Hi, we want a programmable remote-controlled toy robot for children from six up, in the toy chains by Christmas. A child keys in a dance on our 2.4 GHz handset and the robot performs it with moves, sound and light. It should also record and play back a voice, answer a touch, and bring someone a sweet on a tray. Give it big eyes and the stance of a small tracked machine. The handset and the software belong to another team.

We plan 100,000 a year. Shops will ask about €40, so it has to leave the factory at €11 or less. The shelf carton allows 190 mm across and 270 mm high, and freight wants it under 700 g. It must do at least 0.2 m/s on a table or hard floor, spin on the spot, and carry 50 g on the tray. Children will want to pose it: head 40° to each side and tipped 15° either way, arms from 30° below level to 45° above. Poses must stay put, with the loaded tray too.

Plan on 3.7 V and an average of 1.7 W in play, and give us 1.2 hours on a charge. It charges from the USB micro-B lead we already ship. For toy safety, anything a child can grip has to survive a 67 N pull, and the battery may only be reachable with a tool. I don't mind how you make it or who supplies what, as long as the cost holds.

# The design

**1. What a child asks of it**

The working mass is 0.75 kg: the 0.70 kg limit plus 50 g on the tray. Spinning on the spot is the hardest job for the drive, because the wheels scrub sideways. The hardest job for the structure is 67 N at the end of an arm or at a foot, where the lever is long.

**2. Power only the wheels**

Powering the neck's two axes and both shoulders needs four more geared motors. At an assumed €0.80 each they take €3.20 of the €11, before drivers and wiring. So a hand sets the head and arms, and friction or clicks hold them. A dance is a pattern of wheel moves with light and sound.

**3. Tracks to look at, wheels to drive on**

Real belts need sprockets and tension, and they scrub along their whole length in a spin. I use two pods shaped like tracks, with four 24 mm wheels hidden under them. The axles are 68 mm apart and the sides 131 mm.

- With a grip of 0.8, the scrub moment is 0.8 × 0.75 × 9.81 × 0.034 = 0.20 N m.
- Each side must push 0.20 / 0.131 = 1.5 N, or 18 mN m at a 12 mm radius.

**4. A motor that fits across the pod**

A motor lying along the pod would need a crown, bevel or worm gear to turn the drive through 90°. Across the pod, all gears are plain spur gears. The 130-size motor's tail reaches into a cup under the torso, where there is free space, and its mass sits only 45 mm up.

- Two 10:42 stages alone give 17.6:1. That is 0.57 m/s but only about 13 mN m, too little to spin.
- A last step from 10 to 24 teeth makes it 42.3:1. At 8,000 rpm the wheels turn at 189 rpm, or 0.24 m/s.
- Rated torque is 1 mN m × 42.3 × 0.72 = 30 mN m a side, against 18 needed.
- A 58-tooth idler on each side of the second gear bridges the distance to the axles.

The train is the same fore and aft, so one pod fits both sides and one set of moulds serves both. That helps the cost.

**5. A big head that must not tip it over**

I estimate the centre of mass at 8 mm behind the wheels' middle and 107 mm up. The robot rocks back at (34 − 8) / 107 × 9.81 = 2.4 m/s². The controller therefore ramps each start and stop over 0.3 s, about 0.8 m/s². If it still rocks, the pods' heels, 3 mm off the floor, catch it.

**6. A neck that turns, tips and passes wires**

A ball joint gives both motions in one piece, but it has no clear end to its turn and would twist the wires. I separate the axes.

- The foot turns in a collar trapped between the torso halves. A lug stops it at 45° each way. A soft, greased rubber ring with a 2.65 mm cord holds it.
- Above it, a hollow blade tips between two cheeks, 20° each way. The head asks 0.114 × 9.81 × 36 × sin 20° = 14 mN m; the two rings should give about 200, to be tested.
- Seven fine wires run up through the blade, with a slack loop below.

The robot spins at 0.24 / 0.0655 = 3.7 rad/s. If something blocks it within 0.05 s, the head, at an estimated 0.0003 kg m², asks 0.0003 × 3.7 / 0.05 = 22 mN m of the foot's ring. With a 1.5 mm cord squeezed by 0.25 mm, the friction could range from about 9 to 180 mN m over the tolerances, and some heads would turn loosely.

A thicker cord feels the same tolerances less. Friction grows about in line with the cord, and with the power 1.5 of the squeeze as a share of it. I squeeze the 2.65 mm cord by 0.4 mm and assume that this varies by 0.18 mm, as on the thin one. The loosest ring then gives 9 × (2.65 / 1.5) × (0.083 / 0.047)^1.5 = 37 mN m, and the stiffest about 210.

**7. Arms that hold a tray**

Half the tray and payload, 30 g at 86 mm, ask 25 mN m of each shoulder. The arm adds about 10. A click every 10° sets both arms to the same angle, which plain friction does not. An acetal leaf rides over notches in the socket and should hold about 130 mN m, to be tested.

An outward pull of 67 N at the fingertips pries the shoulder about its rear rim: 67 × 103 / 17 ≈ 406 N on the screw that keeps the arm in. A thick washer spreads this. Elbows and wrists use rubber rings, and the arms hold no wires.

**8. Pods screwed to the hips from inside**

A sideways 67 N pull at a foot puts 67 × 95 / (2 × 12) ≈ 265 N on each lower hip screw. The 12 mm screws have 8.4 mm of thread in the pod: 265 / (π × 2.3 × 8.4) = 4.4 MPa. A hollow spigot locates the pod and passes the motor's plug.

**9. A battery behind a screw**

A 600 mAh lithium polymer cell holds 2.2 Wh, so 1.7 W lasts 1.3 hours if all of that can be drawn. It lies in a bay at the back, behind a door with a captive M3 screw. A snap-on cover hides the door. The cell is charged in place through an opening in the door.

**Making it at 100,000 a year**

- Shells, back cover, door, face, ear caps, brow bands, pod trims, switch slider, neck, arms and tray: moulded ABS, mostly with 1.6 to 2 mm walls. Shells part at their widest plane, so most moulds need no slides; the back cover needs two and the neck fork one.
- Gear cases, lids, wheels, most gears, detent springs and their washers: moulded acetal, which slides well and springs back.
- Idlers: moulded nylon, with teeth 0.06 mm thinner to leave room for swelling.
- Tyres: moulded TPE, stretched over a bead. Eye lenses: clear polycarbonate.
- Axles: cold-headed steel with a collar that stops the output gear, knurled where parts are pressed on.
- Boards: FR4. Battery foam: die cut.

**Bought parts**

- Two motors, cell, 27 mm speaker, microphone, slide switch, touch foil and aerial wire.
- 2 mm gear pins, rubber rings, and the door's M3 screw, nut and retaining washer.
- 59 tapping screws, all 2.3 mm, in two lengths.

**Assembly and service**

1. Press the motor into the gear case, then fit the pinion; its teeth have no clearance in the nose hole. Add pins, gears, axles, lid and wheels.
2. Screw the drive into the inner pod shell, close the pod and cement on the trim.
3. Build the arms, neck and head. Plug in the eye boards before the crown closes.
4. Screw a pod and an arm to each torso half, from inside.
5. Fit speaker, microphone, switch, boards and the door's nut in the left half. Seat the neck, plug in the leads and close with four screws from the right.
6. Add cell, door, back cover and tray.

The cell comes out with one screw. The right motor's lead has a loop, so the torso can be opened with it plugged in.

**Check against the brief**

- Width, 190 mm: met; 169 upright, about 175 with the head turned and tipped.
- Height, 270 mm: met; 240 upright, about 253 with the head tipped.
- Mass, 700 g: estimated at about 0.6 kg, to be weighed.
- Speed, 0.2 m/s: met, 0.24 at the motor's rated speed.
- Spin on the spot: met, 30 mN m against 18.
- Poses: met for each joint alone; head 45° and 20° each way, arms 38° down to 52° up. A fully raised arm is sure to clear the head only when the head is level and faces forward, and the tray must come off before one arm moves alone. Whether raised arms and a turned head are wanted together is to be asked of the buyer; if so, shorter arms or a longer neck are needed.
- Poses that stay put, 50 g on the tray: to be tested, the head's turn in a blocked spin and with aged rings too; by the sum above, the loosest new ring gives 37 mN m against 22.
- 1.2 hours at 3.7 V and 1.7 W: not shown; 1.3 by its rated capacity is under a tenth to spare, and an aged cell may fall short. New and aged cells must be measured at 0.46 A; if they fail, a larger cell and bay are needed.
- Micro-B charging, and a battery reached only with a tool: met; the snap-on cover comes off for charging.
- Radio control, sound, voice recording, lights and touch: the hardware is provided for, to be tested with the software.
- 67 N pull: to be tested, first at the shoulder screws, elbow stops and cemented trims. Before that, the 1.6 mm end wall of the shoulder's stub, the elbow stops and the hip's pegs (foot pulled forward) must be worked out, and thickened if too weak.
- €11: not costed; parts, moulds and assembly must be priced before release. Hand-posed joints, one pod for both sides and few slides serve it.
- Christmas: not shown; moulds, safety tests and shipping must be planned back from the shops' date.

Weak spots, open until the buyer answers: moves are timed, without encoders, so a long dance drifts. The 3 mm under the pods suits hard floors, not carpet. Some heads will turn stiffly, and the stiffest need a hand on the body, or the whole robot turns with them. Encoders would lessen the drift, and closer tolerances on the neck's ring and groove the stiffness.

design.py (build123d, millimetres) builds the pieces and their assembly, and ends with product, the parts list, where each made piece names the folder of its shop programs. Its other words: bodies: what moves as one, the first standing still; joins: how the copies of a body hold; joints: a tree, each at 0 in the pose drawn; holds_by: the pair that keeps a setting, or hand, or load; loose: taken away before the rest moves; stops: copies that meet at the end of a range; couples: gears, screws, belts and cables; followers: pushed along until they touch; rolls: how it runs on the floor; cables: drawn only; order: each copy with the way it comes from, and how far; show: about six seconds of the product at work; along: threaded on before the wire is fixed; bends: pressed aside as the other moves; limbs: a latch, tab or flap that bends as part of its piece; carries: the load of its use; yearly: how many are made in a year; spec: the ratings, loads, sizes and flows of such a product; turn: leaves its place by turning; drives: what moves each axis; tools: tool points with their payload. Part 1 of 3:

FILE: design.py
"""The robot faces +x. Each moulding is built to leave its mould along Z, the shells with their seam at Z = 0."""
from functools import cache
from math import acos, atan2, cos, degrees, dist, hypot, pi, radians, sin, sqrt, tan

from build123d import *


# Mouldings and their screws
WALL, THIN, RIB = 2.0, 1.6, 1.4
DRAFT, RIB_DRAFT, ROOM_DRAFT, WINDOW_DRAFT = 2, 0.6, 2.4, 3
LIP_HIGH, LIP_PLAY = 1.5, 0.1  # tongue and rebate along the seams
SCREW_D, SCREW_LONG, SCREW_HEAD_D, SCREW_HEAD_HIGH = 2.3, 8, 4.4, 1.9  # pan-head tapping screw
PILOT_D, PILOT_DEEP, CLEAR_D = 1.84, 7.5, 2.7
BOSS_D, WELL_D, WELL_FLOOR = 4.6, 5.0, 1.8
TUBE_D = WELL_D + 2 * RIB
CORD, SQUEEZED = 1.5, 1.2  # rubber friction rings

# Pods: X forward, Y up from the floor, Z out from the seam
POD_Y = 57
HUB_X, HUB_Z, POD_R, POD_EDGE = 29, 33, 29.5, 8
POD_OUT, POD_IN = 22.5, 22
TOWER_Z, TOWER_R, TOWER_LEAN, TOWER_FOOT, TOWER_EDGE = 84, 19, 27, 50, 4.5
TOWER_OUT, TOWER_IN, TOWER_PANEL = 18, 24, 2.1
HEEL_X, HEEL_FLARE, HEEL_Z, HEEL_TOP, HEEL_WIDE = 48.5, 3.5, 3, 18, 16
TREAD_ANGLES, TREAD_R, TREAD_PROUD, TREAD_OUT, TREAD_IN = (68, 36, 4, -28), 2.6, 1.3, 11.5, 5
STUD_D, STUD_HIGH = 3.8, 1.2
BODY_STUDS = [(x, HUB_Z + z) for x in (-9.5, 9.5) for z in (-19, 19)]
TOWER_STUDS = [(-18.5, 67), (18.5, 67)]
HUBS = [(-HUB_X, HUB_Z), (HUB_X, HUB_Z)]
DISC_R, DISC_HIGH, DISC_EDGE, CAP_R, CAP_HIGH = 21.8, 4.2, 3.6, 6.8, 1
BAR_IN, BAR_OUT, BAR_HIGH, BAR_BLEND = 6.4, 15.4, 3.2, 2.5
CUP_R, CUP_END, PIP_R, PIP_HIGH = 15.2, 39.5, 5, 1.8
TRIM_PEG_D, TRIM_PEG_LONG = 6, 3
POD_SCREWS = [(-52, HUB_Z), (52, HUB_Z), (-14, 70), (14, 70)]
HIP_Z, HIP_D, HIP_BORE, HIP_LONG = 88, 11.2, 8, 3.4  # the bore passes a JST PHR-2 plug, 7.3 across its corners
HIP_SCREWS, HIP_SCREW_LONG, HIP_PILOT = [(-9.3, 85.6), (9.3, 85.6), (0, 96.7)], 12, 9.5
HIP_PEGS, HIP_PEG_D, HIP_PEG_HIGH = [(-8.2, 93), (8.2, 93)], 3, 1.8
HIP_RIB_X, HIP_RIB_Z, HIP_RIB_TIP = -13, 101.3, 15  # they stop short of the pins under the main board

# Wheel drive, in the pod's X and Y; its Z counts from the motor's face
WHEEL_X, WHEEL_R, WHEEL_WIDE, WHEEL_MID = 34, 12, 7, 8.5
RIM_R, BEAD_HIGH, BEAD_WIDE, WHEEL_HUB_D, TYRE_STRETCH = 10, 0.7, 2, 5.4, 0.025
STUB_AXLE_D, STUB_AXLE_LONG, GUARD_GAP, VENT_D = 4.4, 3.5, 0.6, 1
MOTOR_Z, MOTOR_FACE = 45, -10.5
MOTOR_D, MOTOR_FLATS, MOTOR_LONG = 20, 15, 25  # 130 can
MOTOR_NOSE_D, MOTOR_NOSE, MOTOR_TAIL_D, MOTOR_TAIL, MOTOR_SHAFT, ROTOR_LONG = 6.15, 1.6, 10, 2.3, 9.4, 38  # FA-130 outline
MOTOR_TAG, CRUSH, CRUSH_R, CRUSH_LONG, CRUSH_X = 3.5, 0.1, 0.7, 8, 4
MODULE, PRESSURE_ANGLE, SHIFT, BACKLASH = 0.5, 20, 0.3, 0.1
PINION_TEETH, GEAR_TEETH, IDLER_TEETH, OUTPUT_TEETH = 10, 42, 58, 24
RATIO = (GEAR_TEETH / PINION_TEETH) ** 2 * OUTPUT_TEETH / PINION_TEETH
SHAFT_D, RUN_D, BEARING_D, SEAT_D, PRESS_D, PIN_LONG = 2, 2.12, 2.16, 2.04, 1.95, 14
PIN_AT, AXLE_LONG, AXLE_CHAMFER, SWELLING = 1, 24.6, 0.2, 0.06
AXLE_COLLAR_D, AXLE_COLLAR_LONG, AXLE_COLLAR_AT = 3.2, 0.8, 11
CASE_WALL, CASE_PLATE, CASE_HIGH, CASE_R, CASE_TOP, NOSE_R, SLEEVE_LONG = 1.3, 1.5, 12.5, 16.8, 41, 8.6, 11
PINION_AT, PINION_WIDE, GEAR_AT, GEAR_STEP, GEAR_WIDE, GEAR_LONG = 2, 5, 2.9, 2.8, 2, 6.2
IDLER_AT, IDLER_WIDE, OUTPUT_AT, OUTPUT_WIDE, OUTPUT_HUB, END_PLAY = 8.3, 3.3, 7.9, 3.7, 4, 0.2
PINION_FLOOR, PINION_LONG, WHEEL_FLOOR = MOTOR_SHAFT - PINION_AT, 8.6, AXLE_LONG + MOTOR_FACE - WHEEL_MID
IDLER_GATE, OUTPUT_GATE = (5.5, 0), (4.2, 0)
LID_SCREWS = [(-16.5, 46), (16.5, 46), (-34, 28), (34, 28)]
CASE_SCREWS, LUG_D, LUG_RING, POST_WEB = [(-26, 45), (26, 45), (-46, 24), (46, 24)], 7.5, 1.5, 7

# Torso: X forward, Y up from the floor, Z out from the seam
TORSO_TOP, TORSO_BOTTOM, TORSO_TAIL, TORSO_REAR, TORSO_FRONT = 159.3, 79, 76, -65.2, 29.5
TORSO_WIDE, TORSO_ROOM, TORSO_EDGE, CHEST_R, TAIL_X = 32, 29.4, 3, 11, -49.5
CHEST = [(27.6, 118), (17.5, TORSO_BOTTOM)]
FIELD_DEEP = 0.8
FIELD = [(32, 144.5), (-26, 137.3), (-37, 133), (-43, 122), (-46.3, 103), (-49.3, 74)]
PAD_REAR, PAD_FRONT, PAD_TOP = -26.5, 11.5, 103
LATCH_REAR, LATCH_FRONT, LATCH_Z, LATCH_HALF, LATCH_OUT = -56, -47, 117.3, 11.8, 35
TAB_FRONT, TAB_HALF, TONGUE_FRONT, TONGUE_HALF, BARB_REAR, BARB = -59, 20.2, -50.2, 9.4, -54.2, 0.95
GUIDES, GUIDE_LONG, GUIDE_WIDE, LEAD_IN, BEVEL = (89, 146), 2.5, 10, 1.2, 0.6
TORSO_SCREWS = [(-47.7, 151.5), (11.6, 152.2), (15.2, 104.5), (-43, 90)]
TORSO_GUSSETS = [(90, 4), (90, 4), (-15, 1.2), (-90, 1.2)]  # way and width of the web from each boss to the wall
SPEAKER_AT, GRILLE_D, GRILLE_RINGS = (-23.8, 111.7), 2.2, ((6.1, 8), (10.3, 16))
SPEAKER_D, SPEAKER_RIM, SPEAKER_MAGNET, SPEAKER_DEEP, SPEAKER_TAGS = 27, 2.2, 15, 5.5, [(2.5, -10), (-2.5, -10)]
MIC_AT, MIC_HOLE = (17.8, 140.3), 3.3
MIC_D, MIC_DEEP, MIC_TAGS = 6, 2.7, [(0, -1.2), (0, 1.2)]
SWITCH_AT, SLOT_WIDE, SLOT_LONG, SWITCH_TRAVEL = (-46.8, 137.6), 5.6, 9.8, 2.2
SWITCH_WIDE, SWITCH_LONG, SWITCH_DEEP, SWITCH_FACE, LEVER, LEVER_HIGH = 6.6, 12.7, 6.4, 27.8, 3, 4.5  # SS-12D10
SLIDER_FLANGE, SWITCH_PITCH, SWITCH_PIN, TAG_HIGH = 7, 4.7, 4, 1.2
BULKHEAD_X, BAY_X, BAY_LOW, BAY_HIGH = -56.8, -47.3, 101.5, 129.5
CELL_THICK, CELL_WIDE, CELL_LONG = 6, 25, 42  # 602540 pouch with its protection board
FOAM_LONG, FOAM_WIDE, FOAM_CORNER, FOAM_THICK, FOAM_SQUEEZED = 30, 22, 2, 5, 3.55
CELL_X = BAY_X - RIB / 2 - 0.3
BOARD_AT, BOARD_LONG, BOARD_WIDE, BOARD_THICK, BOARD_SEAT = (-16, 120), 52, 44, 1.6, 12
BOARD_HOLES, BOARD_CORNER = [(-22, -18), (-22, 18), (22, -18)], 2
PLUG_PITCH, PLUG_HIGH = 2, 8  # JST PH
SOCKETS = {"battery": (-21.5, -7, 90), "switch": (-21.5, 7, 90), "right motor": (12.5, -17.5, 0), "left motor": (2.5, -17.5, 0),
           "speaker": (-8, -17.5, 0), "microphone": (21.5, -6, 90), "head": (-7, 18, 0)}  # middle and turn of each row of pins
INLET_X, INLET_Z, INLET_LONG, INLET_WIDE, INLET_CORNER = -52.6, 95, 44, 11, 1  # fuse board with the charger and its two sockets
INLET_PADS, INLET_CELL, INLET_USB, INLET_LAMP, INLET_PITCH, INLET_WINDOW = 17.5, 8, -11.5, -19.5, 4.2, 6.8  # places along it, to the right
AERIAL_AT, AERIAL_D, AERIAL_LONG = (22, 18), 0.5, 31  # quarter wave at 2.4 GHz

# Back cover: X across, Y up from the floor, Z rearward from its rim
COVER_RIM, COVER_DEEP, COVER_CROWN, COVER_EDGE, TAB_THICK = TORSO_REAR - 0.1, 11, 3.8, 2.6, 1.6
GRIP_RIBS, GRIP_HALF, GRIP_WIDE, GRIP_HIGH = (-3.3, 0.9, 5.1), 17, 2, 0.7
BACK_BARS, BACK_BAR_LONG, BACK_BAR_WIDE, BACK_BAR_HIGH = (123, 132.8, 142.6), 25, 3.6, 1.2

# Battery door, under the back cover: X across, Y up from the floor, Z rearward from its inner face
DOOR_X, DOOR_HALF, DOOR_FOOT, DOOR_TOP, DOOR_RIM = CELL_X - CELL_THICK - FOAM_SQUEEZED, 28.6, 86.1, 131.5, 5
DOOR_HOOK, DOOR_HOOK_HALF, DOOR_SWING = 2, 18, 8
DOOR_SCREW_Z, DOOR_TAB_HALF, DOOR_TAB_AT, DOOR_TAB_THICK = 143, 7, 4, 2.2
HOOD, HOOD_HIGH = [(3.6, 91.4), (26.4, 91.4), (26.4, 114), (18, 114), (18, 101.5), (3.6, 101.5)], 10
USB_WAY = (12.4, 9.4)  # passes the grip of a USB micro-B plug, 10.6 x 8.5
DOOR_SCREW_D, DOOR_SCREW_LONG, NUT_FLATS, NUT_THICK, KEEPER_D, KEEPER_THICK = 3, 6, 5.5, 2.4, 6, 0.5  # M3
DOOR_STEP = DOOR_SCREW_Z - NUT_FLATS / 2 - RIB - 0.7

# Neck: X across, Y up from the lean axis, Z forward
NECK_X, LEAN_Z, TURN_RANGE, LEAN_RANGE, HEAD_TURN = -24.5, 175.5, 45, 20, 4.5
COLLAR_R, COLLAR_BORE, COLLAR_TOP = 16.3, 14.2, 163.5
FOOT_R, FLANGE_R, FLANGE_TOP, FLANGE_THICK, RING_Z = 14, 16.5, 156.4, 2.4, 159.1
NECK_RING, NECK_CORD, NECK_GLAND = 23.6, 2.65, 2.25  # a soft ring, and thick, so that its friction varies less with the tolerances
BLADE_ROOT = RING_Z + 2.1  # the blade's corners end above the ring's groove
LUG_R, LUG_HALF, SHELF_HOLE, SHELF_GUSSETS, SHELF_GUSSET_DEEP = 19.5, 3.8, 11, (-5.5, 1.5), 9
BLADE_R, BLADE_HALF, HORN_TOP = 12.8, 6, 14.5
BLADE_SCREW, TRUNNION_D, GLAND_DEEP, HORN_FACE = (7.6, -5), 8, 1.7, 8.8
CHEEK_R, CHEEK_OUT, CHEEK_EDGE, FORK_TOP = 12, 15.3, 4.5, 17.5
KNUCKLE_D, KNUCKLE_HIGH, RIVET_R, RIVET_D = 11, 2, 8.5, 1.8
FORK_SCREW, WIRE_SLOT_LONG, WIRE_SLOT_WIDE = 10, 15, 6

# Head: X forward from the neck, Y across, Z from the seam
HEAD_Z, EYE_Y, BARREL_R, HEAD_WALL = 211.5, 45.5, 28.5, 2
HEAD_FRONT, HEAD_BACK, DOME_R, DOME_BLEND = 35, -44.5, 45, 16
BRIDGE_BACK, BRIDGE_HALF, BRIDGE_EDGE = -38.5, 18.5, 2.5
BROW_X, BROW_WIDE, BROW_DEEP, BROW_THICK, BROW_DROP = 22.5, 6, 2.6, 1.1, 6.2
EAR_X, EAR_R, EAR_THICK, EAR_CONE, EAR_TIP, EAR_OUT, EAR_RIBS = -17, 12.8, 1.2, 8.6, 5.4, 32.8, 14
EAR_SEAT, EAR_FLANGE = 20.5, 14.3
FLOOR_RIBS, FLOOR_RIB_HALF, FLOOR_RIB_HIGH = (-14, -6, 6, 14), 32, 7
HEAD_SCREWS = [(x, s * y) for x, y in ((12.5, 64.5), (-33.5, 60)) for s in (-1, 1)]
FACE_X, FACE_HALF, FACE_THICK, FACE_LIP = 31, 71.3, 1.8, 1.8
EYE_R, IRIS_R, EYE_DEEP, EYE_BOARD_AT, EYE_SCREW = 23, 15.5, 4, -13, 20.5
EYE_BOARD_LONG, EYE_BOARD_WIDE, FOIL_SOCKET = 47.5, 20, 11
FOIL_LONG, FOIL_WIDE, FOIL_THICK = 30, 16, 0.2

# Arms: X along the arm from the shoulder, Y up, Z outward
SHOULDER_AT, ARM_Y, ARM_LIFT, ARM_DOWN, ARM_UP = (-6, 133.6), 52.5, 3, -38, 52
SOCKET_R, SOCKET_OUT, SOCKET_EDGE = 20.6, 38.5, 2.5
BALL_R, DRUM_DEEP, BALL_TOP, BALL_CAP, BALL_BLEND = 18.4, 13.9, 22.2, 30, 13
BALL_STUDS, BALL_STUD_R, BALL_STUD_HIGH = 13.6, 2.6, 1.2
BAND_R, BAND_HALF, BAND_CORNER, WEB_HALF, SPOKE_WIDE, SPOKES = 20.1, 8, 3, 0.9, 9, (110, 180, 250)
ROOT_FRONT, ROOT_KNEE, ROOT_REAR, ROOT_WALL = 16.4, 12.8, -15.6, 1.8  # the link's beam inside the shoulder
BALL_SCREWS = [(0, -12), (0, 12)]
STUB_D, STUB_END, STUB_PLAY, KEY, KEY_LONG, WASHER_R, WASHER_THICK = 14, 34.4, 0.2, 5.6, 3, 9, 3.4
SOCKET_WALL, STOP_IN, STOP_OUT, STOP_ARC = 2.5, 11.5, 15.9, 26
DETENT_R, CROWN_IN, NOTCH_STEP, NOTCH_DEEP, NOTCH_FLANK = 18.3, 15.4, 10, 0.75, 45
LEAF_THICK, LEAF_WIDE, LEAF_ROOT, LEAF_END, NOSE_LONG, NOSE_PRESS = 1.3, 8.7, 4.5, 17.9, 2, 0.35
LINK_HALF, LINK_WIDE = 9.5, 8
LINK_END, ELBOW_X, ELBOW_PEG_D, ELBOW_PEG_END = 39.3, 35, 5.5, 13
ELBOW_RANGE = 40  # the cuff reaches the chest beyond this
FORE_REAR, FORE_HALF, FORE_WIDE, CUFF_X, WRIST_X, CUFF_R = 25.5, 12.5, 13, 51.4, 53, 18.3
RIDGE_X, RIDGES = 29.5, ((14, 9.5), (15.5, 5.5))
PANEL_X, PANEL_HALF, PANEL_HIGH = 30, 8.5, 1
FORE_SCREWS, FORE_PEGS = [(47.8, -8), (47.8, 8)], [(41.3, -12.9), (41.3, 12.9)]
WRIST_D, WRIST_RIB, WRIST_HEAD_D, WRIST_HEAD = 8, 43.8, 12, 2
PALM_RIM, PALM_TOP, FINGER_IN, FINGER_OUT, FINGER_HALF, FINGER_GAP = 54.6, 60.5, 7.5, 19, 8, 2.6
THUMB_IN, THUMB_OUT, THUMB_TIP, FINGER_TIP = 9, 20.3, 78.5, 86
FACETS = [((58.5, THUMB_OUT), (65.5, THUMB_IN)), ((70.5, THUMB_OUT), (66, 12.5)), ((60, -FINGER_OUT), (66, -FINGER_IN)), ((71, -FINGER_IN), (77, -FINGER_OUT))]
CLAW_PEG, PALM_ROOM = (67.5, 14.6), 13
TRAY_REAR, TRAY_FRONT, TRAY_NOSE, TRAY_TOP, TRAY_DEEP, TRAY_WALL = 61.5, 110, 24, -9.5, 7, 1.5
TRAY_DISH, TRAY_RIM = 4, 6.5
HANGER_REAR, HANGER_FRONT, HANGER_BLADE, HANGER_PLAY, FINGER_FLARE = 65.5, 78.5, 2, 0.3, 1
TOE_X, TOE_ROOT, TOE_THICK, TOE_BARB, TOE_BEND, CATCH_X = 55.2, 66, 1.2, 0.9, 4.5, 58.8  # the toes click behind ribs in the claws, and hold about 5 N


# ---------------------------------------------------------------- outlines and features

def polar(r, angle, about=(0, 0)):
    return about[0] + r * cos(radians(angle)), about[1] + r * sin(radians(angle))


def lean(height, draft=DRAFT):
    """How far a drafted wall moves over that height."""
    return height * tan(radians(draft))


def disc(r, *spots):
    with BuildSketch() as outline:
        with Locations(*spots or [(0, 0)]):
            Circle(r)
    return outline.sketch


def shape(*corners, r=0):
    clockwise = sum(a[0] * b[1] - a[1] * b[0] for a, b in zip(corners, corners[1:] + corners[:1])) < 0
    with BuildSketch() as outline:
        Polygon(*(corners[::-1] if clockwise else corners), align=None)
        if r:
            fillet(outline.vertices(), r)
    return outline.sketch


def rect(x0, x1, y0, y1, r=0):
    (x0, x1), (y0, y1) = sorted((x0, x1)), sorted((y0, y1))
    return shape((x0, y0), (x1, y0), (x1, y1), (x0, y1), r=r)


def oblong(at, long, wide, r=0):
    return rect(at[0] - long / 2, at[0] + long / 2, at[1] - wide / 2, at[1] + wide / 2, r)


def slot(a, b, wide):
    with BuildSketch() as outline:
        with Locations(((a[0] + b[0]) / 2, (a[1] + b[1]) / 2)):
            SlotCenterToCenter(dist(a, b), wide, rotation=degrees(atan2(b[1] - a[1], b[0] - a[0])))
    return outline.sketch


def sector(r0, r1, a0, a1, about=(0, 0)):
    with BuildSketch() as outline:
        with BuildLine():
            ThreePointArc(*(polar(r1, a, about) for a in (a0, (a0 + a1) / 2, a1)))
            Line(polar(r1, a1, about), polar(r0, a1, about))
            ThreePointArc(*(polar(r0, a, about) for a in (a1, (a0 + a1) / 2, a0)))
            Line(polar(r0, a0, about), polar(r1, a0, about))
        make_face()
    return outline.sketch


def drafted(outline, z0, z1, draft=DRAFT, edge=0):
    """The outline drawn from z0 to z1, narrowing by the draft, with its far edge rounded."""
    with BuildPart() as body:
        extrude(outline, abs(z1 - z0), dir=(0, 0, 1), taper=draft)
        if edge:
            fillet(body.edges().group_by(Axis.Z)[-1], edge)
        if z1 < z0:
            mirror(about=Plane.XY, mode=Mode.REPLACE)
    return body.part.moved(Location((0, 0, z0)))


def pad(outline, z0, z1, draft=DRAFT, edge=0, mode=Mode.ADD):
    add(drafted(outline, z0, z1, draft, edge), mode=mode)


def pocket(outline, z0, z1, draft=RIB_DRAFT, edge=0):
    pad(outline, z0, z1, draft, edge, Mode.SUBTRACT)


def core_out(outline, tip, root, draft=RIB_DRAFT, mode=Mode.SUBTRACT):
    """A rib or boss that has this outline at its tip and thickens toward its root; by default it is left standing in a hollow."""
    with BuildSketch() as base:
        offset(outline, lean(abs(root - tip), draft), kind=Kind.INTERSECTION)
    pad(base.sketch, root, tip, draft, mode=mode)


def stand(outline, tip, root, draft=RIB_DRAFT):
    core_out(outline, tip, root, draft, Mode.ADD)


def seam_band(outline, outer, inner, z0, z1, mode, until=200):
    """A tongue or rebate that follows a shell's rim, between two insets of its outline."""
    with BuildSketch() as band:
        add(outline(outer))
        add(outline(inner), mode=Mode.SUBTRACT)
        add(rect(-200, until, -200, 200), mode=Mode.INTERSECT)
    pad(band.sketch, z0, z1, 0, mode=mode)


def tongue(outline, wall=WALL, until=200):
    seam_band(outline, (wall + LIP_PLAY) / 2, wall, 0, -LIP_HIGH, Mode.ADD, until - 0.3)


def rebate(outline, wall=WALL, until=200):
    seam_band(outline, (wall - LIP_PLAY) / 2, wall + LIP_PLAY, 0, LIP_HIGH + 0.2, Mode.SUBTRACT, until)


def pilots(spots, mouth, end):
    """Cored pilots for tapping screws, with a lead-in."""
    way = 1 if end > mouth else -1
    pocket(disc(PILOT_D / 2, *spots), mouth, end)
    pocket(disc(PILOT_D / 2 + 0.4, *spots), mouth, mouth + way * 0.5, 45)


def wells(spots, floor, mouth):
    """Counterbores that take the screws' heads down to the seam."""
    core_out(disc(WELL_D / 2, *spots), floor, mouth)


def turned(profile, axis=Axis.Z, arc=360):
    """A profile of (radius, height) turned about Z, or one drawn in XY turned about X or Y."""
    with BuildPart() as body:
        revolve(Plane.XZ * profile if axis == Axis.Z else profile, axis, arc)
    return body.part


def upper_half(reach=300):
    pad(rect(-reach, reach, -reach, reach), 0, reach, 0, mode=Mode.INTERSECT)


def domed(radius, top, cap, blend, base, draft=0):
    """Half section of a round end: a wall of that radius from the base, a blend, and a spherical cap with a radius of its own."""
    with BuildSketch() as profile:
        with Locations((0, top - cap)):
            Circle(cap)
        add(rect(0, radius, base, max(top - cap, base + 1)))
        add(shape((0, base), (radius, base), (radius - lean(top + 1 - base, draft), top + 1), (0, top + 1)), mode=Mode.INTERSECT)
        fillet(profile.vertices().filter_by(lambda v: v.X > 1).sort_by(Axis.Y)[-1], blend)
    return profile.sketch


# ---------------------------------------------------------------- pods

def track_outline(inset=0):
    return slot(*HUBS, 2 * (POD_R - inset))


def heel_outline(inset=0):
    x = HEEL_X - inset
    return shape((-x, HEEL_Z + inset), (x, HEEL_Z + inset), (x + HEEL_FLARE, HEEL_TOP + inset), (-x - HEEL_FLARE, HEEL_TOP + inset))


def tower_outline(inset=0, foot=TOWER_FOOT):
    x, y = polar(TOWER_R - inset, TOWER_LEAN, (0, TOWER_Z))
    base = x + lean(y - foot, TOWER_LEAN)
    with BuildSketch() as outline:
        with BuildLine():
            Polyline((-x, y), (-base, foot), (base, foot), (x, y))
            ThreePointArc((x, y), (0, TOWER_Z + TOWER_R - inset), (-x, y))
        make_face()
    return outline.sketch


def pod_seam(inset):
    with BuildSketch() as outline:
        add([track_outline(inset), heel_outline(inset), tower_outline(inset)])
    return outline.sketch


def pod_body(track, tower, inset=0):
    """Track, tower and heels of one shell; with an inset, the room inside them."""
    with BuildPart() as body:
        pad(track_outline(inset), 0, track - inset, edge=POD_EDGE - inset)
        pad(tower_outline(inset), 0, tower - inset, edge=TOWER_EDGE - inset)
        pad(heel_outline(inset), 0, HEEL_WIDE - inset)
    return body.part


def treads(long):
    """Raised bars across the seam, round both ends of the track."""
    spots = [polar(POD_R - TREAD_R + TREAD_PROUD, a, HUBS[1]) for a in TREAD_ANGLES]
    pad(disc(TREAD_R, *spots, *((-x, y) for x, y in spots)), 0, long, edge=TREAD_R - 0.8)


@cache
def twin_hub():
    """Two imitation road wheels and the two bars between them."""
    with BuildPart() as hubs:
        pad(disc(DISC_R, *HUBS), 0, DISC_HIGH, 4, DISC_EDGE)
        for s in (-1, 1):
            pad(rect(-HUB_X + 10, HUB_X - 10, HUB_Z + s * BAR_IN, HUB_Z + s * BAR_OUT), 0, BAR_HIGH, 6, BAR_HIGH - 0.8)
            fillet(hubs.edges(Select.NEW).filter_by(lambda e: e.center().Z > 0.1), BAR_BLEND)
        pad(disc(CAP_R, *HUBS), DISC_HIGH, DISC_HIGH + CAP_HIGH, 20, 0.7)
    return hubs.part


def tower_panel(inset=0):
    """The raised panel on the tower's outer face; with an inset, the room behind it."""
    return drafted(tower_outline(TOWER_EDGE + 0.5 + inset, TOWER_FOOT + 5), TOWER_OUT - 1 - inset, TOWER_OUT + TOWER_PANEL - inset, 10, 1.5 - inset / 2)


@cache
def pod_outer_skin():
    with BuildPart() as skin:
        add(pod_body(POD_OUT, TOWER_OUT))
        add(tower_panel())
        treads(TREAD_OUT)
        pad(disc(STUD_D / 2, *BODY_STUDS), POD_OUT - 0.5, POD_OUT + STUD_HIGH, 5, 0.6)
        pad(disc(STUD_D / 2, *TOWER_STUDS), TOWER_OUT, TOWER_OUT + TOWER_PANEL + STUD_HIGH, 5, 0.6)
    return skin.part


@cache
def pod_inner_skin():
    with BuildPart() as skin:
        add(pod_body(POD_IN, TOWER_IN))
        stand(disc(DISC_R, *HUBS), POD_IN, POD_IN - 1, 4)
        with Locations((0, 0, POD_IN)):
            add(twin_hub())
        pad(disc(CUP_R, (0, MOTOR_Z)), POD_IN - 1, CUP_END, edge=2.2)
        pad(disc(PIP_R, (0, MOTOR_Z)), CUP_END, CUP_END + PIP_HIGH, 5, 0.8)
        treads(TREAD_IN)
        pad(disc(HIP_D / 2, (0, HIP_Z)), TOWER_IN, TOWER_IN + HIP_LONG, 1, 0.5)  # hollow hip spigot
        pad(disc(HIP_PEG_D / 2, *HIP_PEGS), TOWER_IN, TOWER_IN + HIP_PEG_HIGH, 1, 0.4)  # pegs against twisting
        pilots(HIP_SCREWS, TOWER_IN, TOWER_IN - HIP_PILOT)
        wells(POD_SCREWS, WELL_FLOOR, CUP_END)
    return skin.part


def wheel_windows(deep, half):
    for s in (-1, 1):
        pocket(oblong((s * WHEEL_X, HEEL_Z + 1), 2 * half, 7), -LIP_HIGH - 1, deep, 1)


@cache
def make_pod_outer():
    guard = WHEEL_MID + WHEEL_WIDE / 2 + 1
    with BuildPart() as room:
        add([pod_body(POD_OUT, TOWER_OUT, WALL), tower_panel(WALL)])
        core_out(disc(BOSS_D / 2, *POD_SCREWS), 0, POD_OUT)
        for x, y in POD_SCREWS:  # gussets tie the bosses to the wall
            core_out(rect(x, 1.15 * x + 12 * (y > HUB_Z) * x / abs(x), y - 0.6, y + 0.6), 3, POD_OUT)
        for at in AXLES:  # an arch over each wheel's stub catches it under a knock
            core_out(sector(STUB_AXLE_D / 2 + GUARD_GAP, STUB_AXLE_D / 2 + GUARD_GAP + RIB, -10, 190, at), guard, POD_OUT)
    with BuildPart() as shell:
        add(pod_outer_skin())
        add(room.part, mode=Mode.SUBTRACT)
        tongue(pod_seam)
        pilots(POD_SCREWS, 0, TOWER_OUT - 3)
        pocket(disc(TRIM_PEG_D / 2 + 0.05, *HUBS), POD_OUT - WALL, POD_OUT, 0)
        wheel_windows(guard, WHEEL_R - 1.2)
    return shell.part


@cache
def make_pod_inner():
    with BuildPart() as room:
        add(pod_body(POD_IN, TOWER_IN, WALL))
        pad(disc(DISC_R - WALL, *HUBS), POD_IN - WALL - 0.5, POD_IN + DISC_HIGH - WALL, 4, DISC_EDGE - WALL)
        pad(disc(CUP_R - WALL, (0, MOTOR_Z)), POD_IN - 3, CUP_END - 1.8)
        core_out(disc(MOTOR_TAIL_D / 2 + RIB, (0, MOTOR_Z)), CUP_END - 3.3, CUP_END)  # seat for the motor's tail
        pad(disc(MOTOR_TAIL_D / 2 + 0.2, (0, MOTOR_Z)), CUP_END - 4, MOTOR_LONG + MOTOR_TAIL + 0.4 - MOTOR_FACE, 1)
        pad(disc(SHAFT_D + 1, (0, MOTOR_Z)), CUP_END - 2, ROTOR_LONG - MOTOR_SHAFT + 0.6 - MOTOR_FACE)  # room for the rear end of its shaft
        for x, y in POD_SCREWS:
            core_out(slot((x, y), (1.1 * x, y), TUBE_D) if y == HUB_Z else disc(TUBE_D / 2, (x, y)), 0, CUP_END)
        core_out(disc(BOSS_D / 2 + 0.2, *HIP_SCREWS), TOWER_IN - HIP_PILOT - 1.3, TOWER_IN)
        for x, y in HIP_SCREWS:  # ribs carry the hip screws' pull into the tower's walls
            for end in [(x, y + 15), *([(3 * x, y)] if x else [])]:
                core_out(slot((x, y), end, RIB), TOWER_IN - HIP_PILOT - 1, TOWER_IN)
        core_out(disc(BOSS_D / 2, *CASE_SCREWS), -MOTOR_FACE, CUP_END)
        for x, y in CASE_SCREWS:  # webs keep the gearbox's posts from bending under the wheels' load
            core_out(rect(x - 0.6, x + 0.6, y - POST_WEB, y + POST_WEB - 1.5), LUG_RING + 1 - MOTOR_FACE, CUP_END)
    with BuildPart() as shell:
        add(pod_inner_skin())
        add(room.part, mode=Mode.SUBTRACT)
        rebate(pod_seam)
        pocket(disc(CLEAR_D / 2, *POD_SCREWS), 0, WELL_FLOOR, 0)
        pilots(CASE_SCREWS, -MOTOR_FACE, POD_IN + 1.5)
        pocket(disc(HIP_BORE / 2, (0, HIP_Z)), TOWER_IN - WALL, TOWER_IN + HIP_LONG)
        wheel_windows(0.6 - MOTOR_FACE, NOSE_R - 1)
    return shell.part


@cache
def make_hub_trim():
    with BuildPart() as trim:
        add(twin_hub())
        pocket(disc(DISC_R - THIN, *HUBS), 0, DISC_HIGH - THIN, 4, DISC_EDGE - THIN)
        for s in (-1, 1):
            pocket(rect(-HUB_X + 10, HUB_X - 10, HUB_Z + s * (BAR_IN + THIN), HUB_Z + s * (BAR_OUT - THIN)), 0, BAR_HIGH - THIN, 6)
        pad(disc(TRIM_PEG_D / 2, *HUBS), DISC_HIGH - 1, -TRIM_PEG_LONG, 0.5, 0.4)  # hollow pegs
        pocket(disc(TRIM_PEG_D / 2 - 1.3, *HUBS), -TRIM_PEG_LONG, DISC_HIGH - 1)
    return trim.part


# ---------------------------------------------------------------- wheel drive

def centres(a, b):
    return MODULE * (a + b) / 2


MOTOR_AT = (0, MOTOR_Z)
FIRST_AT = (0, MOTOR_Z - centres(PINION_TEETH, GEAR_TEETH))
SECOND_AT = (0, FIRST_AT[1] - centres(PINION_TEETH, GEAR_TEETH))
AXLES = [(-WHEEL_X, WHEEL_R), (WHEEL_X, WHEEL_R)]


def idler_place():
    """Where an idler meshes with both the second gear's pinion and the output gear."""
    near, far, span = centres(PINION_TEETH, IDLER_TEETH), centres(IDLER_TEETH, OUTPUT_TEETH), dist(SECOND_AT, AXLES[1])
    rise = acos((near ** 2 + span ** 2 - far ** 2) / (2 * near * span))
    return polar(near, degrees(atan2(WHEEL_R - SECOND_AT[1], WHEEL_X) + rise), SECOND_AT)


IDLERS = [(s * idler_place()[0], idler_place()[1]) for s in (-1, 1)]
PINS = [FIRST_AT, SECOND_AT, *IDLERS]
# Each shaft with the two faces that its gear runs between
SEATS = [(FIRST_AT, GEAR_AT, GEAR_AT + GEAR_LONG), (SECOND_AT, GEAR_AT + GEAR_STEP, GEAR_AT + GEAR_STEP + GEAR_LONG),
         *((at, IDLER_AT - 0.3, IDLER_AT + IDLER_WIDE + 0.3) for at in IDLERS), *((at, OUTPUT_AT - OUTPUT_HUB, OUTPUT_AT + OUTPUT_WIDE + 0.3) for at in AXLES)]


def teeth(count, shift, thinner=0):
    """Involute teeth, the first on +X."""
    pitch, angle = MODULE * count / 2, radians(PRESSURE_ANGLE)
    base, tip, root = pitch * cos(angle), pitch + MODULE * (0.95 + shift), pitch - MODULE * (1.25 - shift)
    thick = MODULE * (pi / 2 + 2 * shift * tan(angle)) - BACKLASH / 2 - thinner

    def half(r):
        roll = acos(min(base / r, 1))
        return degrees(thick / (2 * pitch) + tan(angle) - angle - tan(roll) + roll)

    start, step = max(base, root), 360 / count
    with BuildSketch() as outline:
        with BuildLine():
            for mid in (k * step for k in range(count)):
                for s in (-1, 1):
                    ThreePointArc(*(polar(r, mid + s * half(r)) for r in (start, (start + tip) / 2, tip)))
                    if root < start:
                        Line(polar(root, mid + s * half(start)), polar(start, mid + s * half(start)))
                Line(polar(tip, mid - half(tip)), polar(tip, mid + half(tip)))
                Line(polar(root, mid + half(start)), polar(root, mid + step - half(start)))
        make_face()
    return outline.sketch


def bore(d, z0, z1):
    """A gear's bore, with a lead-in at each end."""
    pocket(disc(d / 2), z0, z1, 0)
    pocket(disc(d / 2 + 0.25), z0, z0 + 0.3, 45)
    pocket(disc(d / 2 + 0.25), z1, z1 - 0.3, 45)


def stopped_bore(mouth, floor, end):
    """A press bore whose floor stops the shaft's end, with a lead-in and a vent."""
    pocket(disc(PRESS_D / 2), mouth, floor, 0)
    pocket(disc(PRESS_D / 2 + 0.25), mouth, mouth + 0.3, 45)
    pocket(disc(VENT_D / 2), floor, end, 0)


@cache
def make_pinion():
    with BuildPart() as pinion:
        extrude(teeth(PINION_TEETH, SHIFT), PINION_WIDE, dir=(0, 0, 1))
        pad(disc(MODULE * (PINION_TEETH / 2 - 1.25 + SHIFT) - 0.05), PINION_WIDE, PINION_LONG, 0.5)
        stopped_bore(0, PINION_FLOOR, PINION_LONG)
    return pinion.part


@cache
def make_cluster_gear():
    with BuildPart() as gear:
        extrude(teeth(GEAR_TEETH, -SHIFT), GEAR_WIDE, dir=(0, 0, 1))
        extrude(teeth(PINION_TEETH, SHIFT), GEAR_LONG, dir=(0, 0, 1))
        bore(RUN_D, 0, GEAR_LONG)
    return gear.part


@cache
def make_idler_gear():
    rim = MODULE * IDLER_TEETH / 2 - 2.3
    with BuildPart() as gear:
        extrude(teeth(IDLER_TEETH, -SHIFT, SWELLING), IDLER_WIDE, dir=(0, 0, 1))  # room for nylon to swell
        pocket(disc(rim), 0, 0.5, 10)
        pocket(disc(rim), IDLER_WIDE, IDLER_WIDE - 0.5, 10)
        pad(disc(2.5), -0.3, IDLER_WIDE + 0.3, 0)
        pad(disc(1, IDLER_GATE), IDLER_WIDE / 2, IDLER_WIDE + 0.3, 0)  # keeps the gate off the thrust face
        bore(RUN_D, -0.3, IDLER_WIDE + 0.3)
    return gear.part


@cache
def make_output_gear():
    with BuildPart() as gear:
        extrude(teeth(OUTPUT_TEETH, SHIFT), OUTPUT_WIDE, dir=(0, 0, 1))
        pad(disc(2.6), 0, -OUTPUT_HUB, 1)
        pad(disc(2.7), OUTPUT_WIDE, OUTPUT_WIDE + 0.3, 0)
        pad(disc(1, OUTPUT_GATE), OUTPUT_WIDE, OUTPUT_WIDE + 0.3, 0)  # keeps the gate off the thrust face
        pocket(disc(AXLE_COLLAR_D / 2 + 0.1), AXLE_COLLAR_AT - OUTPUT_AT, OUTPUT_WIDE + 0.3, 0)  # it is pressed home on the axle's collar
        bore(PRESS_D, -OUTPUT_HUB, AXLE_COLLAR_AT - OUTPUT_AT)
    return gear.part


def case_outline(inset=0):
    with BuildSketch() as outline:
        add(shape(*IDLERS, (0, CASE_TOP)))
        offset(amount=CASE_R - inset)
        add(disc(NOSE_R - inset, *AXLES))
    return outline.sketch


def can_outline(extra=0):
    """Section of a 130 motor's can."""
    with BuildSketch() as outline:
        Circle(MOTOR_D / 2 + extra)
        Rectangle(2 * MOTOR_D, MOTOR_FLATS + 2 * extra, mode=Mode.INTERSECT)
    return outline.sketch


def motor_seat():
    """The sleeve's room for the can of a 130 motor, less the six ribs that the can crushes as it is pressed home."""
    side, end = MOTOR_FLATS / 2 + CRUSH_R - CRUSH, MOTOR_D / 2 + CRUSH_R - CRUSH
    ribs = [*((x, y) for x in (-CRUSH_X, CRUSH_X) for y in (-side, side)), (-end, 0), (end, 0)]
    with BuildPart() as seat:
        stand(can_outline(0.15), 0, -SLEEVE_LONG)
        pocket(disc(CRUSH_R, *ribs), 0, -CRUSH_LONG, 0)
        pocket(disc(CRUSH_R, *ribs), -CRUSH_LONG, -CRUSH_LONG - 2, 15)
    return seat.part


@cache
def make_gear_case():
    with BuildPart() as room:
        pad(case_outline(CASE_WALL + 0.1), CASE_HIGH, CASE_PLATE, RIB_DRAFT)
        core_out(disc(BOSS_D / 2, *LID_SCREWS), CASE_HIGH, 0)
        for at, low, _ in SEATS:
            core_out(disc(2.4, at), low - END_PLAY / 2, 0)
        pad(disc(MODULE * GEAR_TEETH / 2 + 0.6, FIRST_AT), CASE_HIGH, GEAR_AT - END_PLAY / 2, 0.5)
    with BuildPart() as case:
        pad(case_outline(), 0, CASE_HIGH, RIB_DRAFT)
        stand(disc(BOSS_D / 2, *LID_SCREWS), CASE_HIGH, 0)
        for x, y in CASE_SCREWS:
            pad(slot((x, y), (0.6 * x, y - 8), LUG_D), 0, WALL, 0)
        pad(disc(LUG_D / 2 - 0.1, *CASE_SCREWS[:2]), 0, -LUG_RING)  # these two rings locate the case on its posts
        core_out(disc(BOSS_D / 2 + 0.1, *CASE_SCREWS[:2]), 0, -LUG_RING, 10)
        with Locations(MOTOR_AT):
            pad(can_outline(0.3 + CASE_WALL), 0, -SLEEVE_LONG, RIB_DRAFT)
            add(motor_seat(), mode=Mode.SUBTRACT)
        add(room.part, mode=Mode.SUBTRACT)
        pocket(disc(MOTOR_NOSE_D / 2 + 0.05, MOTOR_AT), 0, CASE_PLATE, 0)  # the motor's nose sets the pinion's mesh
        pocket(disc(MOTOR_NOSE_D / 2 + 0.35, MOTOR_AT), 0, 0.3, 45)
        core_out(disc(SEAT_D / 2, *PINS), PIN_AT - 0.1, CASE_HIGH)
        core_out(disc(BEARING_D / 2, *AXLES), 0, CASE_HIGH)
        for at, low, _ in SEATS:
            pocket(disc(SHAFT_D / 2 + 0.35, at), low - END_PLAY / 2, low - END_PLAY / 2 - 0.35, 45)
        pocket(disc(CLEAR_D / 2, *CASE_SCREWS), 0, WALL, 0)
        pilots(LID_SCREWS, CASE_HIGH, CASE_PLATE)
    return case.part


@cache
def make_gear_lid():
    seat = PIN_AT + PIN_LONG + 0.2 - CASE_HIGH
    with BuildPart() as lid:
        with BuildSketch():
            add(case_outline(0.1))
            add(disc(BOSS_D / 2 + 0.4, *LID_SCREWS))
        extrude(amount=CASE_PLATE)
        seam_band(case_outline, CASE_WALL + 0.2, CASE_WALL + 1.3, 0, -0.6, Mode.ADD)
        pad(disc(2.4, *PINS), CASE_PLATE, seat + 0.9)
        pocket(disc(BOSS_D / 2 + 0.3, *LID_SCREWS), 0, -2, 0)
        for at, _, high in SEATS:
            stand(disc(2.7 if at in AXLES else 2.4, at), high + END_PLAY / 2 - CASE_HIGH, 0)
            pocket(disc(SHAFT_D / 2 + 0.35, at), high + END_PLAY / 2 - CASE_HIGH, high + END_PLAY / 2 - CASE_HIGH + 0.35, 45)
        pocket(disc(SEAT_D / 2, *PINS), seat, -CASE_HIGH, 0)
        pocket(disc(BEARING_D / 2, *AXLES), CASE_PLATE, -CASE_HIGH, 0)
        pocket(disc(CLEAR_D / 2, *LID_SCREWS), 0, CASE_PLATE, 0)
    return lid.part


@cache
def make_axle():
    """Straight-knurled to 2.1 where the output gear and the wheel are pressed on, each from its own end."""
    with BuildPart() as axle:
        Cylinder(SHAFT_D / 2, AXLE_LONG, align=(Align.CENTER, Align.CENTER, Align.MIN))
        chamfer(axle.edges().filter_by(GeomType.CIRCLE), AXLE_CHAMFER)
        pad(disc(AXLE_COLLAR_D / 2), AXLE_COLLAR_AT, AXLE_COLLAR_AT + AXLE_COLLAR_LONG, 0)
    return axle.part


@cache
def make_wheel():
    half, hub, bead = WHEEL_WIDE / 2, WHEEL_HUB_D / 2, BEAD_WIDE / 2
    side = [(0, half), (hub - 0.05, half), (hub, THIN / 2), (RIM_R - 1.5, THIN / 2), (RIM_R - 1.45, half),
            (RIM_R - lean(half - bead, 1), half), (RIM_R, bead), (RIM_R + BEAD_HIGH - 0.02, bead - 0.3)]
    with BuildPart() as wheel:
        add(turned(shape(*side, (RIM_R + BEAD_HIGH, 0), *((r, -z) for r, z in reversed(side)))))
        pad(disc(STUB_AXLE_D / 2), half, half + STUB_AXLE_LONG, 1, 0.4)
        stopped_bore(-half, WHEEL_FLOOR, half + STUB_AXLE_LONG)
    return wheel.part


@cache
def make_tyre():
    half, bead, grip = WHEEL_WIDE / 2, BEAD_WIDE / 2, TYRE_STRETCH * RIM_R
    side = [(RIM_R + BEAD_HIGH - grip, bead - 0.3), (RIM_R - grip, bead), (RIM_R - grip, half), (WHEEL_R - 0.8, half), (WHEEL_R, half - 1)]
    with BuildPart() as tyre:
        add(turned(shape(*side, *((r, -z) for r, z in reversed(side)))))
    return tyre.part


# ---------------------------------------------------------------- torso

def torso_outline(inset=0):
    """The torso from the side, run on past its open back."""
    rear = TORSO_REAR - 8
    with BuildSketch() as outline:
        with BuildLine():
            Polyline((TORSO_FRONT, TORSO_TOP), (rear, TORSO_TOP), (rear, TORSO_TAIL), (TAIL_X, TORSO_TAIL), (TAIL_X, TORSO_BOTTOM), CHEST[1])
            ThreePointArc(CHEST[1], CHEST[0], (TORSO_FRONT, TORSO_TOP))
        make_face()
        fillet(outline.vertices().group_by(Axis.Y)[-1].sort_by(Axis.X)[-1], CHEST_R)
        if inset:
            offset(amount=-inset, kind=Kind.INTERSECTION)
    return outline.sketch


def field_outline():
    """The shallow sunk field of each flank."""
    with BuildSketch() as outline:
        with BuildLine():
            Polyline(FIELD[5], (FIELD[0][0], FIELD[5][1]), FIELD[0], FIELD[1])
            ThreePointArc(*FIELD[1:4])
            ThreePointArc(*FIELD[3:6])
        make_face()
    return outline.sketch


@cache
def torso_skin():
    with BuildPart() as collar:
        add(turned(rect(0, COLLAR_R, TORSO_TOP - 2, COLLAR_TOP + 1), Axis.Y).moved(Location((NECK_X, 0))))
        pad(rect(-80, 40, TORSO_TOP - 9, COLLAR_TOP), 0, TORSO_WIDE, 1, mode=Mode.INTERSECT)
    with BuildPart() as skin:
        pad(torso_outline(), 0, TORSO_WIDE)
        rim = skin.edges().group_by(Axis.Z)[-1]
        fillet(rim.filter_by(lambda e: e.center().Y > TORSO_BOTTOM + 10 and e.center().X > TORSO_REAR), TORSO_EDGE)
        pocket(field_outline(), TORSO_WIDE + 0.1, TORSO_WIDE - FIELD_DEEP, 25)
        pad(rect(TORSO_REAR, 60, 50, 190), 0, 50, RIB_DRAFT, mode=Mode.INTERSECT)
        pad(rect(PAD_REAR, PAD_FRONT, TORSO_BOTTOM + 1.3, PAD_TOP, 1), TORSO_WIDE - 1.5, POD_Y - TOWER_IN, 8)
        pocket(disc(HIP_PEG_D / 2 + 0.08, *HIP_PEGS), POD_Y - TOWER_IN, POD_Y - TOWER_IN - HIP_PEG_HIGH - 0.2)  # take the pod's pegs
        pad(disc(SOCKET_R, SHOULDER_AT), TORSO_WIDE - 1.5, SOCKET_OUT, edge=SOCKET_EDGE)
        pad(rect(LATCH_REAR, LATCH_FRONT, LATCH_Z - LATCH_HALF, LATCH_Z + LATCH_HALF, 0.8), TORSO_WIDE - 1, LATCH_OUT, edge=0.5)
        add(collar.part)
    return skin.part


def grille():
    """The speaker's holes: one in the middle and two rings, less those that the socket or the hip pad covers."""
    spots = [SPEAKER_AT] + [polar(r, 360 * k / count, SPEAKER_AT) for r, count in GRILLE_RINGS for k in range(count)]
    return [(x, y) for x, y in spots if dist((x, y), SHOULDER_AT) > SOCKET_R + GRILLE_D / 2 and (x < PAD_REAR - 1 or y > PAD_TOP + GRILLE_D / 2)]


def bulkhead_outline():
    """The wall between the electronics and the battery, with the bay that the battery lies in."""
    def face(h):
        wall, bay, high, low = BULKHEAD_X + h, BAY_X + h, BAY_HIGH + h, BAY_LOW - h
        return [(wall, TORSO_TOP), (wall, high), (bay, high), (bay, low), (wall, low), (wall, TORSO_TAIL)]

    return shape(*face(-RIB / 2), *reversed(face(RIB / 2)))


def board_holes():
    return [(BOARD_AT[0] + x, BOARD_AT[1] + y) for x, y in BOARD_HOLES]


def vee(apex, base, r0, r1):
    """A detent's notch or nose: a ridge along X that is sharp at the height of its apex."""
    half = abs(apex - base) / tan(radians(NOTCH_FLANK))
    with BuildPart() as ridge:
        extrude(Plane.YZ.offset(r0) * shape((-half, base), (half, base), (0, apex)), r1 - r0, dir=(1, 0, 0))
    return ridge.part


@cache
def detent_crown():
    """The notched arc inside a shoulder's socket."""
    top, first = STUB_END + STUB_PLAY, ARM_LIFT - (ARM_LIFT - ARM_DOWN) // NOTCH_STEP * NOTCH_STEP
    with BuildPart() as crown:
        pad(sector(CROWN_IN, DETENT_R + 0.5, ARM_DOWN - NOTCH_STEP, ARM_UP + NOTCH_STEP), top, top + WALL, 0)
        for angle in range(first, ARM_UP + NOTCH_STEP // 2, NOTCH_STEP):
            add(vee(top + NOTCH_DEEP, top - 0.1, CROWN_IN - 1, DETENT_R + 1).rotate(Axis.Z, angle), mode=Mode.SUBTRACT)
    return crown.part.moved(Location(SHOULDER_AT))


def inlet_guides():
    """The two grooved rails that the fuse board slides into."""
    low, high, front = INLET_Z - INLET_WIDE / 2, INLET_Z + INLET_WIDE / 2, INLET_X + THIN
    core_out(rect(BULKHEAD_X, front, low - RIB, low + 1.2), 0, TORSO_ROOM)
    core_out(rect(BULKHEAD_X, front, high - 1.2, BAY_LOW), 0, TORSO_ROOM)
    core_out(rect(INLET_X - BOARD_THICK - 0.12, INLET_X + 0.12, low - 0.12, high + 0.12), INLET_LONG / 2 + 0.15, 0, mode=Mode.ADD)


def door_seats():
    """Behind the bulkhead: the groove for the battery door's foot, and the channel that traps its nut."""
    wall, lip, low = BULKHEAD_X - RIB / 2, DOOR_X - THIN - 0.5, DOOR_FOOT - 0.5
    core_out(shape((wall + 0.5, low), (lip, low), (lip, DOOR_FOOT + DOOR_HOOK), (lip - RIB, DOOR_FOOT + DOOR_HOOK), (lip - RIB, low - RIB), (wall + 0.5, low - RIB)), 0, TORSO_ROOM)
    back, flat, gap = DOOR_X - DOOR_TAB_AT + 0.07, NUT_FLATS / 2 + 0.1, DOOR_SCREW_D / 2 + 0.2
    for s in (-1, 1):
        jaw = [(wall + 0.5, flat), (back + RIB, flat), (back + RIB, gap), (back, gap), (back, flat + RIB), (wall + 0.5, flat + RIB)]
        core_out(shape(*((x, DOOR_SCREW_Z + s * z) for x, z in jaw)), 0, TORSO_ROOM)
    core_out(rect(wall + 0.5, wall - THIN, DOOR_SCREW_Z - 0.6, DOOR_SCREW_Z + 0.6), NUT_FLATS / sqrt(3) + 0.2, TORSO_ROOM)


def hip_frame():
    """Ribs round the hip's screws, from the floor to the front screw's boss."""
    core_out(rect(HIP_RIB_X - RIB / 2, HIP_RIB_X + RIB / 2, TORSO_BOTTOM, HIP_RIB_Z + RIB / 2), HIP_RIB_TIP, TORSO_ROOM)
    core_out(rect(HIP_RIB_X, TORSO_SCREWS[2][0], HIP_RIB_Z - RIB / 2, HIP_RIB_Z + RIB / 2), HIP_RIB_TIP, TORSO_ROOM)


def latch_way():
    """The flared way of the cover's tongue into a flank, and the bevel under the block that leads its barb in."""
    mouth, end, half = TAB_FRONT + 0.3, TONGUE_FRONT + 0.8, TONGUE_HALF + 0.3
    side = [(mouth - 1, half + LEAD_IN), (mouth, half + LEAD_IN), (mouth + LEAD_IN, half), (end, half)]
    pocket(shape(*((x, LATCH_Z + z) for x, z in side), *((x, LATCH_Z - z) for x, z in reversed(side))), TORSO_ROOM - 0.01, TORSO_WIDE + 0.1)
    bevel = shape((LATCH_REAR - 0.1, TORSO_WIDE), (LATCH_REAR + BEVEL + 0.1, TORSO_WIDE), (LATCH_REAR - 0.1, TORSO_WIDE + BEVEL + 0.2))
    extrude(Plane.XZ.offset(-LATCH_Z) * bevel, half - 0.1, both=True, mode=Mode.SUBTRACT)


@cache
def torso_side_skin(left):
    with BuildPart() as skin:
        add(torso_skin())
        if not left:
            wells(TORSO_SCREWS, WELL_FLOOR, TORSO_WIDE)
    return skin.part

def torso_half(left):
    """What both halves share: bulkhead, neck seat, shoulder socket, hip holes and the cover's catches."""
    shelf, apex = FLANGE_TOP - FLANGE_THICK - 0.1, (NECK_X + LUG_HALF / sin(radians(TURN_RANGE)), 0)
    hanger = NECK_X + LUG_R + 1
    with BuildPart() as stop:  # the neck's lug ends its turn on this rib
        stand(rect(NECK_X - 10.8, NECK_X - 10.8 + RIB, shelf - 1, TORSO_TOP), 0, TORSO_ROOM)
        with BuildSketch(Plane.XZ.offset(-shelf + 2)):
            add(shape(apex, (NECK_X - 30, 0), polar(40, 180 - TURN_RANGE, apex)))
            add(disc(FLANGE_R + 0.3, (NECK_X, 0)))
        extrude(amount=-12, mode=Mode.SUBTRACT)
    with BuildPart() as room:
        pad(torso_outline(WALL), 0, TORSO_ROOM, ROOM_DRAFT)
        pad(disc(DETENT_R, SHOULDER_AT), TORSO_ROOM, SOCKET_OUT - SOCKET_WALL, RIB_DRAFT)
        add(detent_crown(), mode=Mode.SUBTRACT)
        core_out(disc(STUB_D / 2 + THIN, SHOULDER_AT), STUB_END + STUB_PLAY, SOCKET_OUT)
        core_out(bulkhead_outline(), 0, TORSO_ROOM)
        core_out(rect(BAY_X - CELL_THICK, BAY_X, BAY_LOW, BAY_LOW + 3), CELL_LONG / 2 + 0.5, TORSO_ROOM)  # end stop of the battery
        core_out(rect(TORSO_SCREWS[0][0], hanger + RIB, shelf - RIB, shelf), 0, TORSO_ROOM)  # the neck stands on this shelf
        core_out(rect(hanger, hanger + RIB, shelf - 1, TORSO_TOP), 0, TORSO_ROOM)  # hangs the shelf from the top
        for x in SHELF_GUSSETS:
            core_out(oblong((NECK_X + x, shelf - SHELF_GUSSET_DEEP / 2 - 1), RIB, SHELF_GUSSET_DEEP), SHELF_HOLE + 0.5, TORSO_ROOM)
        add(stop.part, mode=Mode.SUBTRACT)
        inlet_guides()
        door_seats()
        hip_frame()
        post = BOSS_D if left else TUBE_D
        core_out(disc(post / 2, *TORSO_SCREWS), 0, TORSO_ROOM)
        for at, (angle, wide) in zip(TORSO_SCREWS, TORSO_GUSSETS):
            core_out(slot(at, polar(11, angle, at), wide), 2.5, TORSO_ROOM)
        if left:
            core_out(disc(BOSS_D / 2, *board_holes()), BOARD_SEAT, TORSO_ROOM)
            core_out(sector(SPEAKER_D / 2 + 0.35, SPEAKER_D / 2 + 1.55, 100, 365, SPEAKER_AT), TORSO_ROOM - 2.8, TORSO_ROOM)
            core_out(disc(MIC_D / 2 + 1.4, MIC_AT), TORSO_ROOM - 2.8, TORSO_ROOM)
            pad(disc(MIC_D / 2 + 0.1, MIC_AT), TORSO_ROOM - 3, TORSO_ROOM, 0)
            core_out(oblong(SWITCH_AT, SLIDER_FLANGE + 4, SWITCH_LONG + 3.4), SWITCH_FACE - 2.8, TORSO_ROOM)
            pad(oblong(SWITCH_AT, SWITCH_WIDE + 0.2, SWITCH_LONG + 0.2), SWITCH_FACE - 3, SWITCH_FACE, 0)
            pad(oblong(SWITCH_AT, SLIDER_FLANGE + 1.2, SLOT_LONG + 0.5), SWITCH_FACE - 3, TORSO_ROOM)
    with BuildPart() as half:
        add(torso_side_skin(left))
        add(room.part, mode=Mode.SUBTRACT)
        if left:
            tongue(torso_outline)
            pocket(rect(TORSO_REAR - 10, BULKHEAD_X + 2, 70, 165), 0, -LIP_HIGH, 0)
            pocket(oblong((NECK_X, TORSO_TOP), 2 * LUG_R + 3, 8), 0, -LIP_HIGH, 0)
        else:
            rebate(torso_outline)
        for z in GUIDES:  # these tabs enter the back cover and hold it flush
            pad(oblong((TORSO_REAR, z), 2 * GUIDE_LONG, GUIDE_WIDE, 1), TORSO_ROOM - 0.4, TORSO_WIDE - THIN - 0.15, 0)
            with BuildSketch(Plane.XZ.offset(-z)):
                tip, face = TORSO_REAR - GUIDE_LONG, TORSO_WIDE - THIN - 0.15
                add(shape((tip, face - BEVEL), (tip + 2 * BEVEL, face), (tip, face)))
            extrude(amount=GUIDE_WIDE / 2, both=True, mode=Mode.SUBTRACT)
        with BuildSketch(Plane.XZ.offset(-shelf - 0.4)):
            add(disc(COLLAR_BORE, (NECK_X, 0)))
        extrude(amount=-12, mode=Mode.SUBTRACT)
        with BuildSketch(Plane.XZ.offset(-shelf - 0.4)):
            add(disc(SHELF_HOLE, (NECK_X, 0)))
        extrude(amount=RIB + 1, mode=Mode.SUBTRACT)
        pocket(disc(STUB_D / 2 + 0.13, SHOULDER_AT), STUB_END, SOCKET_OUT, 0)
        arc = sector(STOP_IN - 0.3, STOP_OUT + 0.3, 180 + ARM_DOWN - STOP_ARC / 2, 180 + ARM_UP + STOP_ARC / 2, SHOULDER_AT)
        pocket(arc, SOCKET_OUT - SOCKET_WALL, SOCKET_OUT, 0)  # limits the swing
        pocket(disc(HIP_D / 2 + 0.15, (0, HIP_Z)), TORSO_ROOM, POD_Y - TOWER_IN)
        pocket(disc(CLEAR_D / 2, *HIP_SCREWS), TORSO_ROOM, POD_Y - TOWER_IN, 0)
        pocket(rect(TORSO_REAR - 5, TAB_FRONT + 0.3, LATCH_Z - TAB_HALF - 0.3, LATCH_Z + TAB_HALF + 0.3, 2.8), TORSO_ROOM - 0.01, TORSO_WIDE + 0.1)
        latch_way()
        pocket(rect(BARB_REAR - 0.15, TONGUE_FRONT + 0.7, LATCH_Z - TONGUE_HALF - 0.2, LATCH_Z + TONGUE_HALF + 0.2), TORSO_WIDE, LATCH_OUT - THIN)
        pocket(oblong((BULKHEAD_X, INLET_Z), 2 * RIB, INLET_WINDOW), 0, 1.5 - INLET_LAMP if left else INLET_CELL + 3.8, RIB_DRAFT)  # both sockets stand through this window
    return half.part


def switch_post():
    """Reaches across the seam and backs the slide switch beside its pins."""
    (x, y), tip = SWITCH_AT, SWITCH_DEEP + 0.1 - SWITCH_FACE
    rear, front, half, web = x - SWITCH_WIDE / 2, x + SWITCH_WIDE / 2, SWITCH_LONG / 2 - 0.3, y - SWITCH_PITCH / 2
    stand(shape((rear, y - half), (rear + 1.1, y - half), (rear + 1.1, web - 0.55), (front, web - 0.55), (front, web + 0.55),
                (rear + 1.1, web + 0.55), (rear + 1.1, y + half), (rear, y + half)), tip, TORSO_ROOM, 0.55)
    stand(rect(rear, rear + 1.1, BAY_HIGH, y - half + 1), 0.5, TORSO_ROOM)


@cache
def make_torso_right():
    with BuildPart() as half:
        add(torso_half(False))
        switch_post()
        pocket(disc(CLEAR_D / 2, *TORSO_SCREWS), 0, WELL_FLOOR, 0)
    return half.part


@cache
def make_torso_left():
    with BuildPart() as half:
        add(torso_half(True))
        pilots(TORSO_SCREWS, 0, 19)
        pilots(board_holes(), BOARD_SEAT, TORSO_ROOM - 1)
        pocket(disc(GRILLE_D / 2, *grille()), TORSO_ROOM, TORSO_WIDE, 0)
        pocket(disc(MIC_HOLE / 2, MIC_AT), TORSO_ROOM, TORSO_WIDE, 0)
        pocket(oblong(SWITCH_AT, SLOT_WIDE, SLOT_LONG, 0.5), TORSO_ROOM, TORSO_WIDE, 0)
        mirror(about=Plane.XY, mode=Mode.REPLACE)
    return half.part
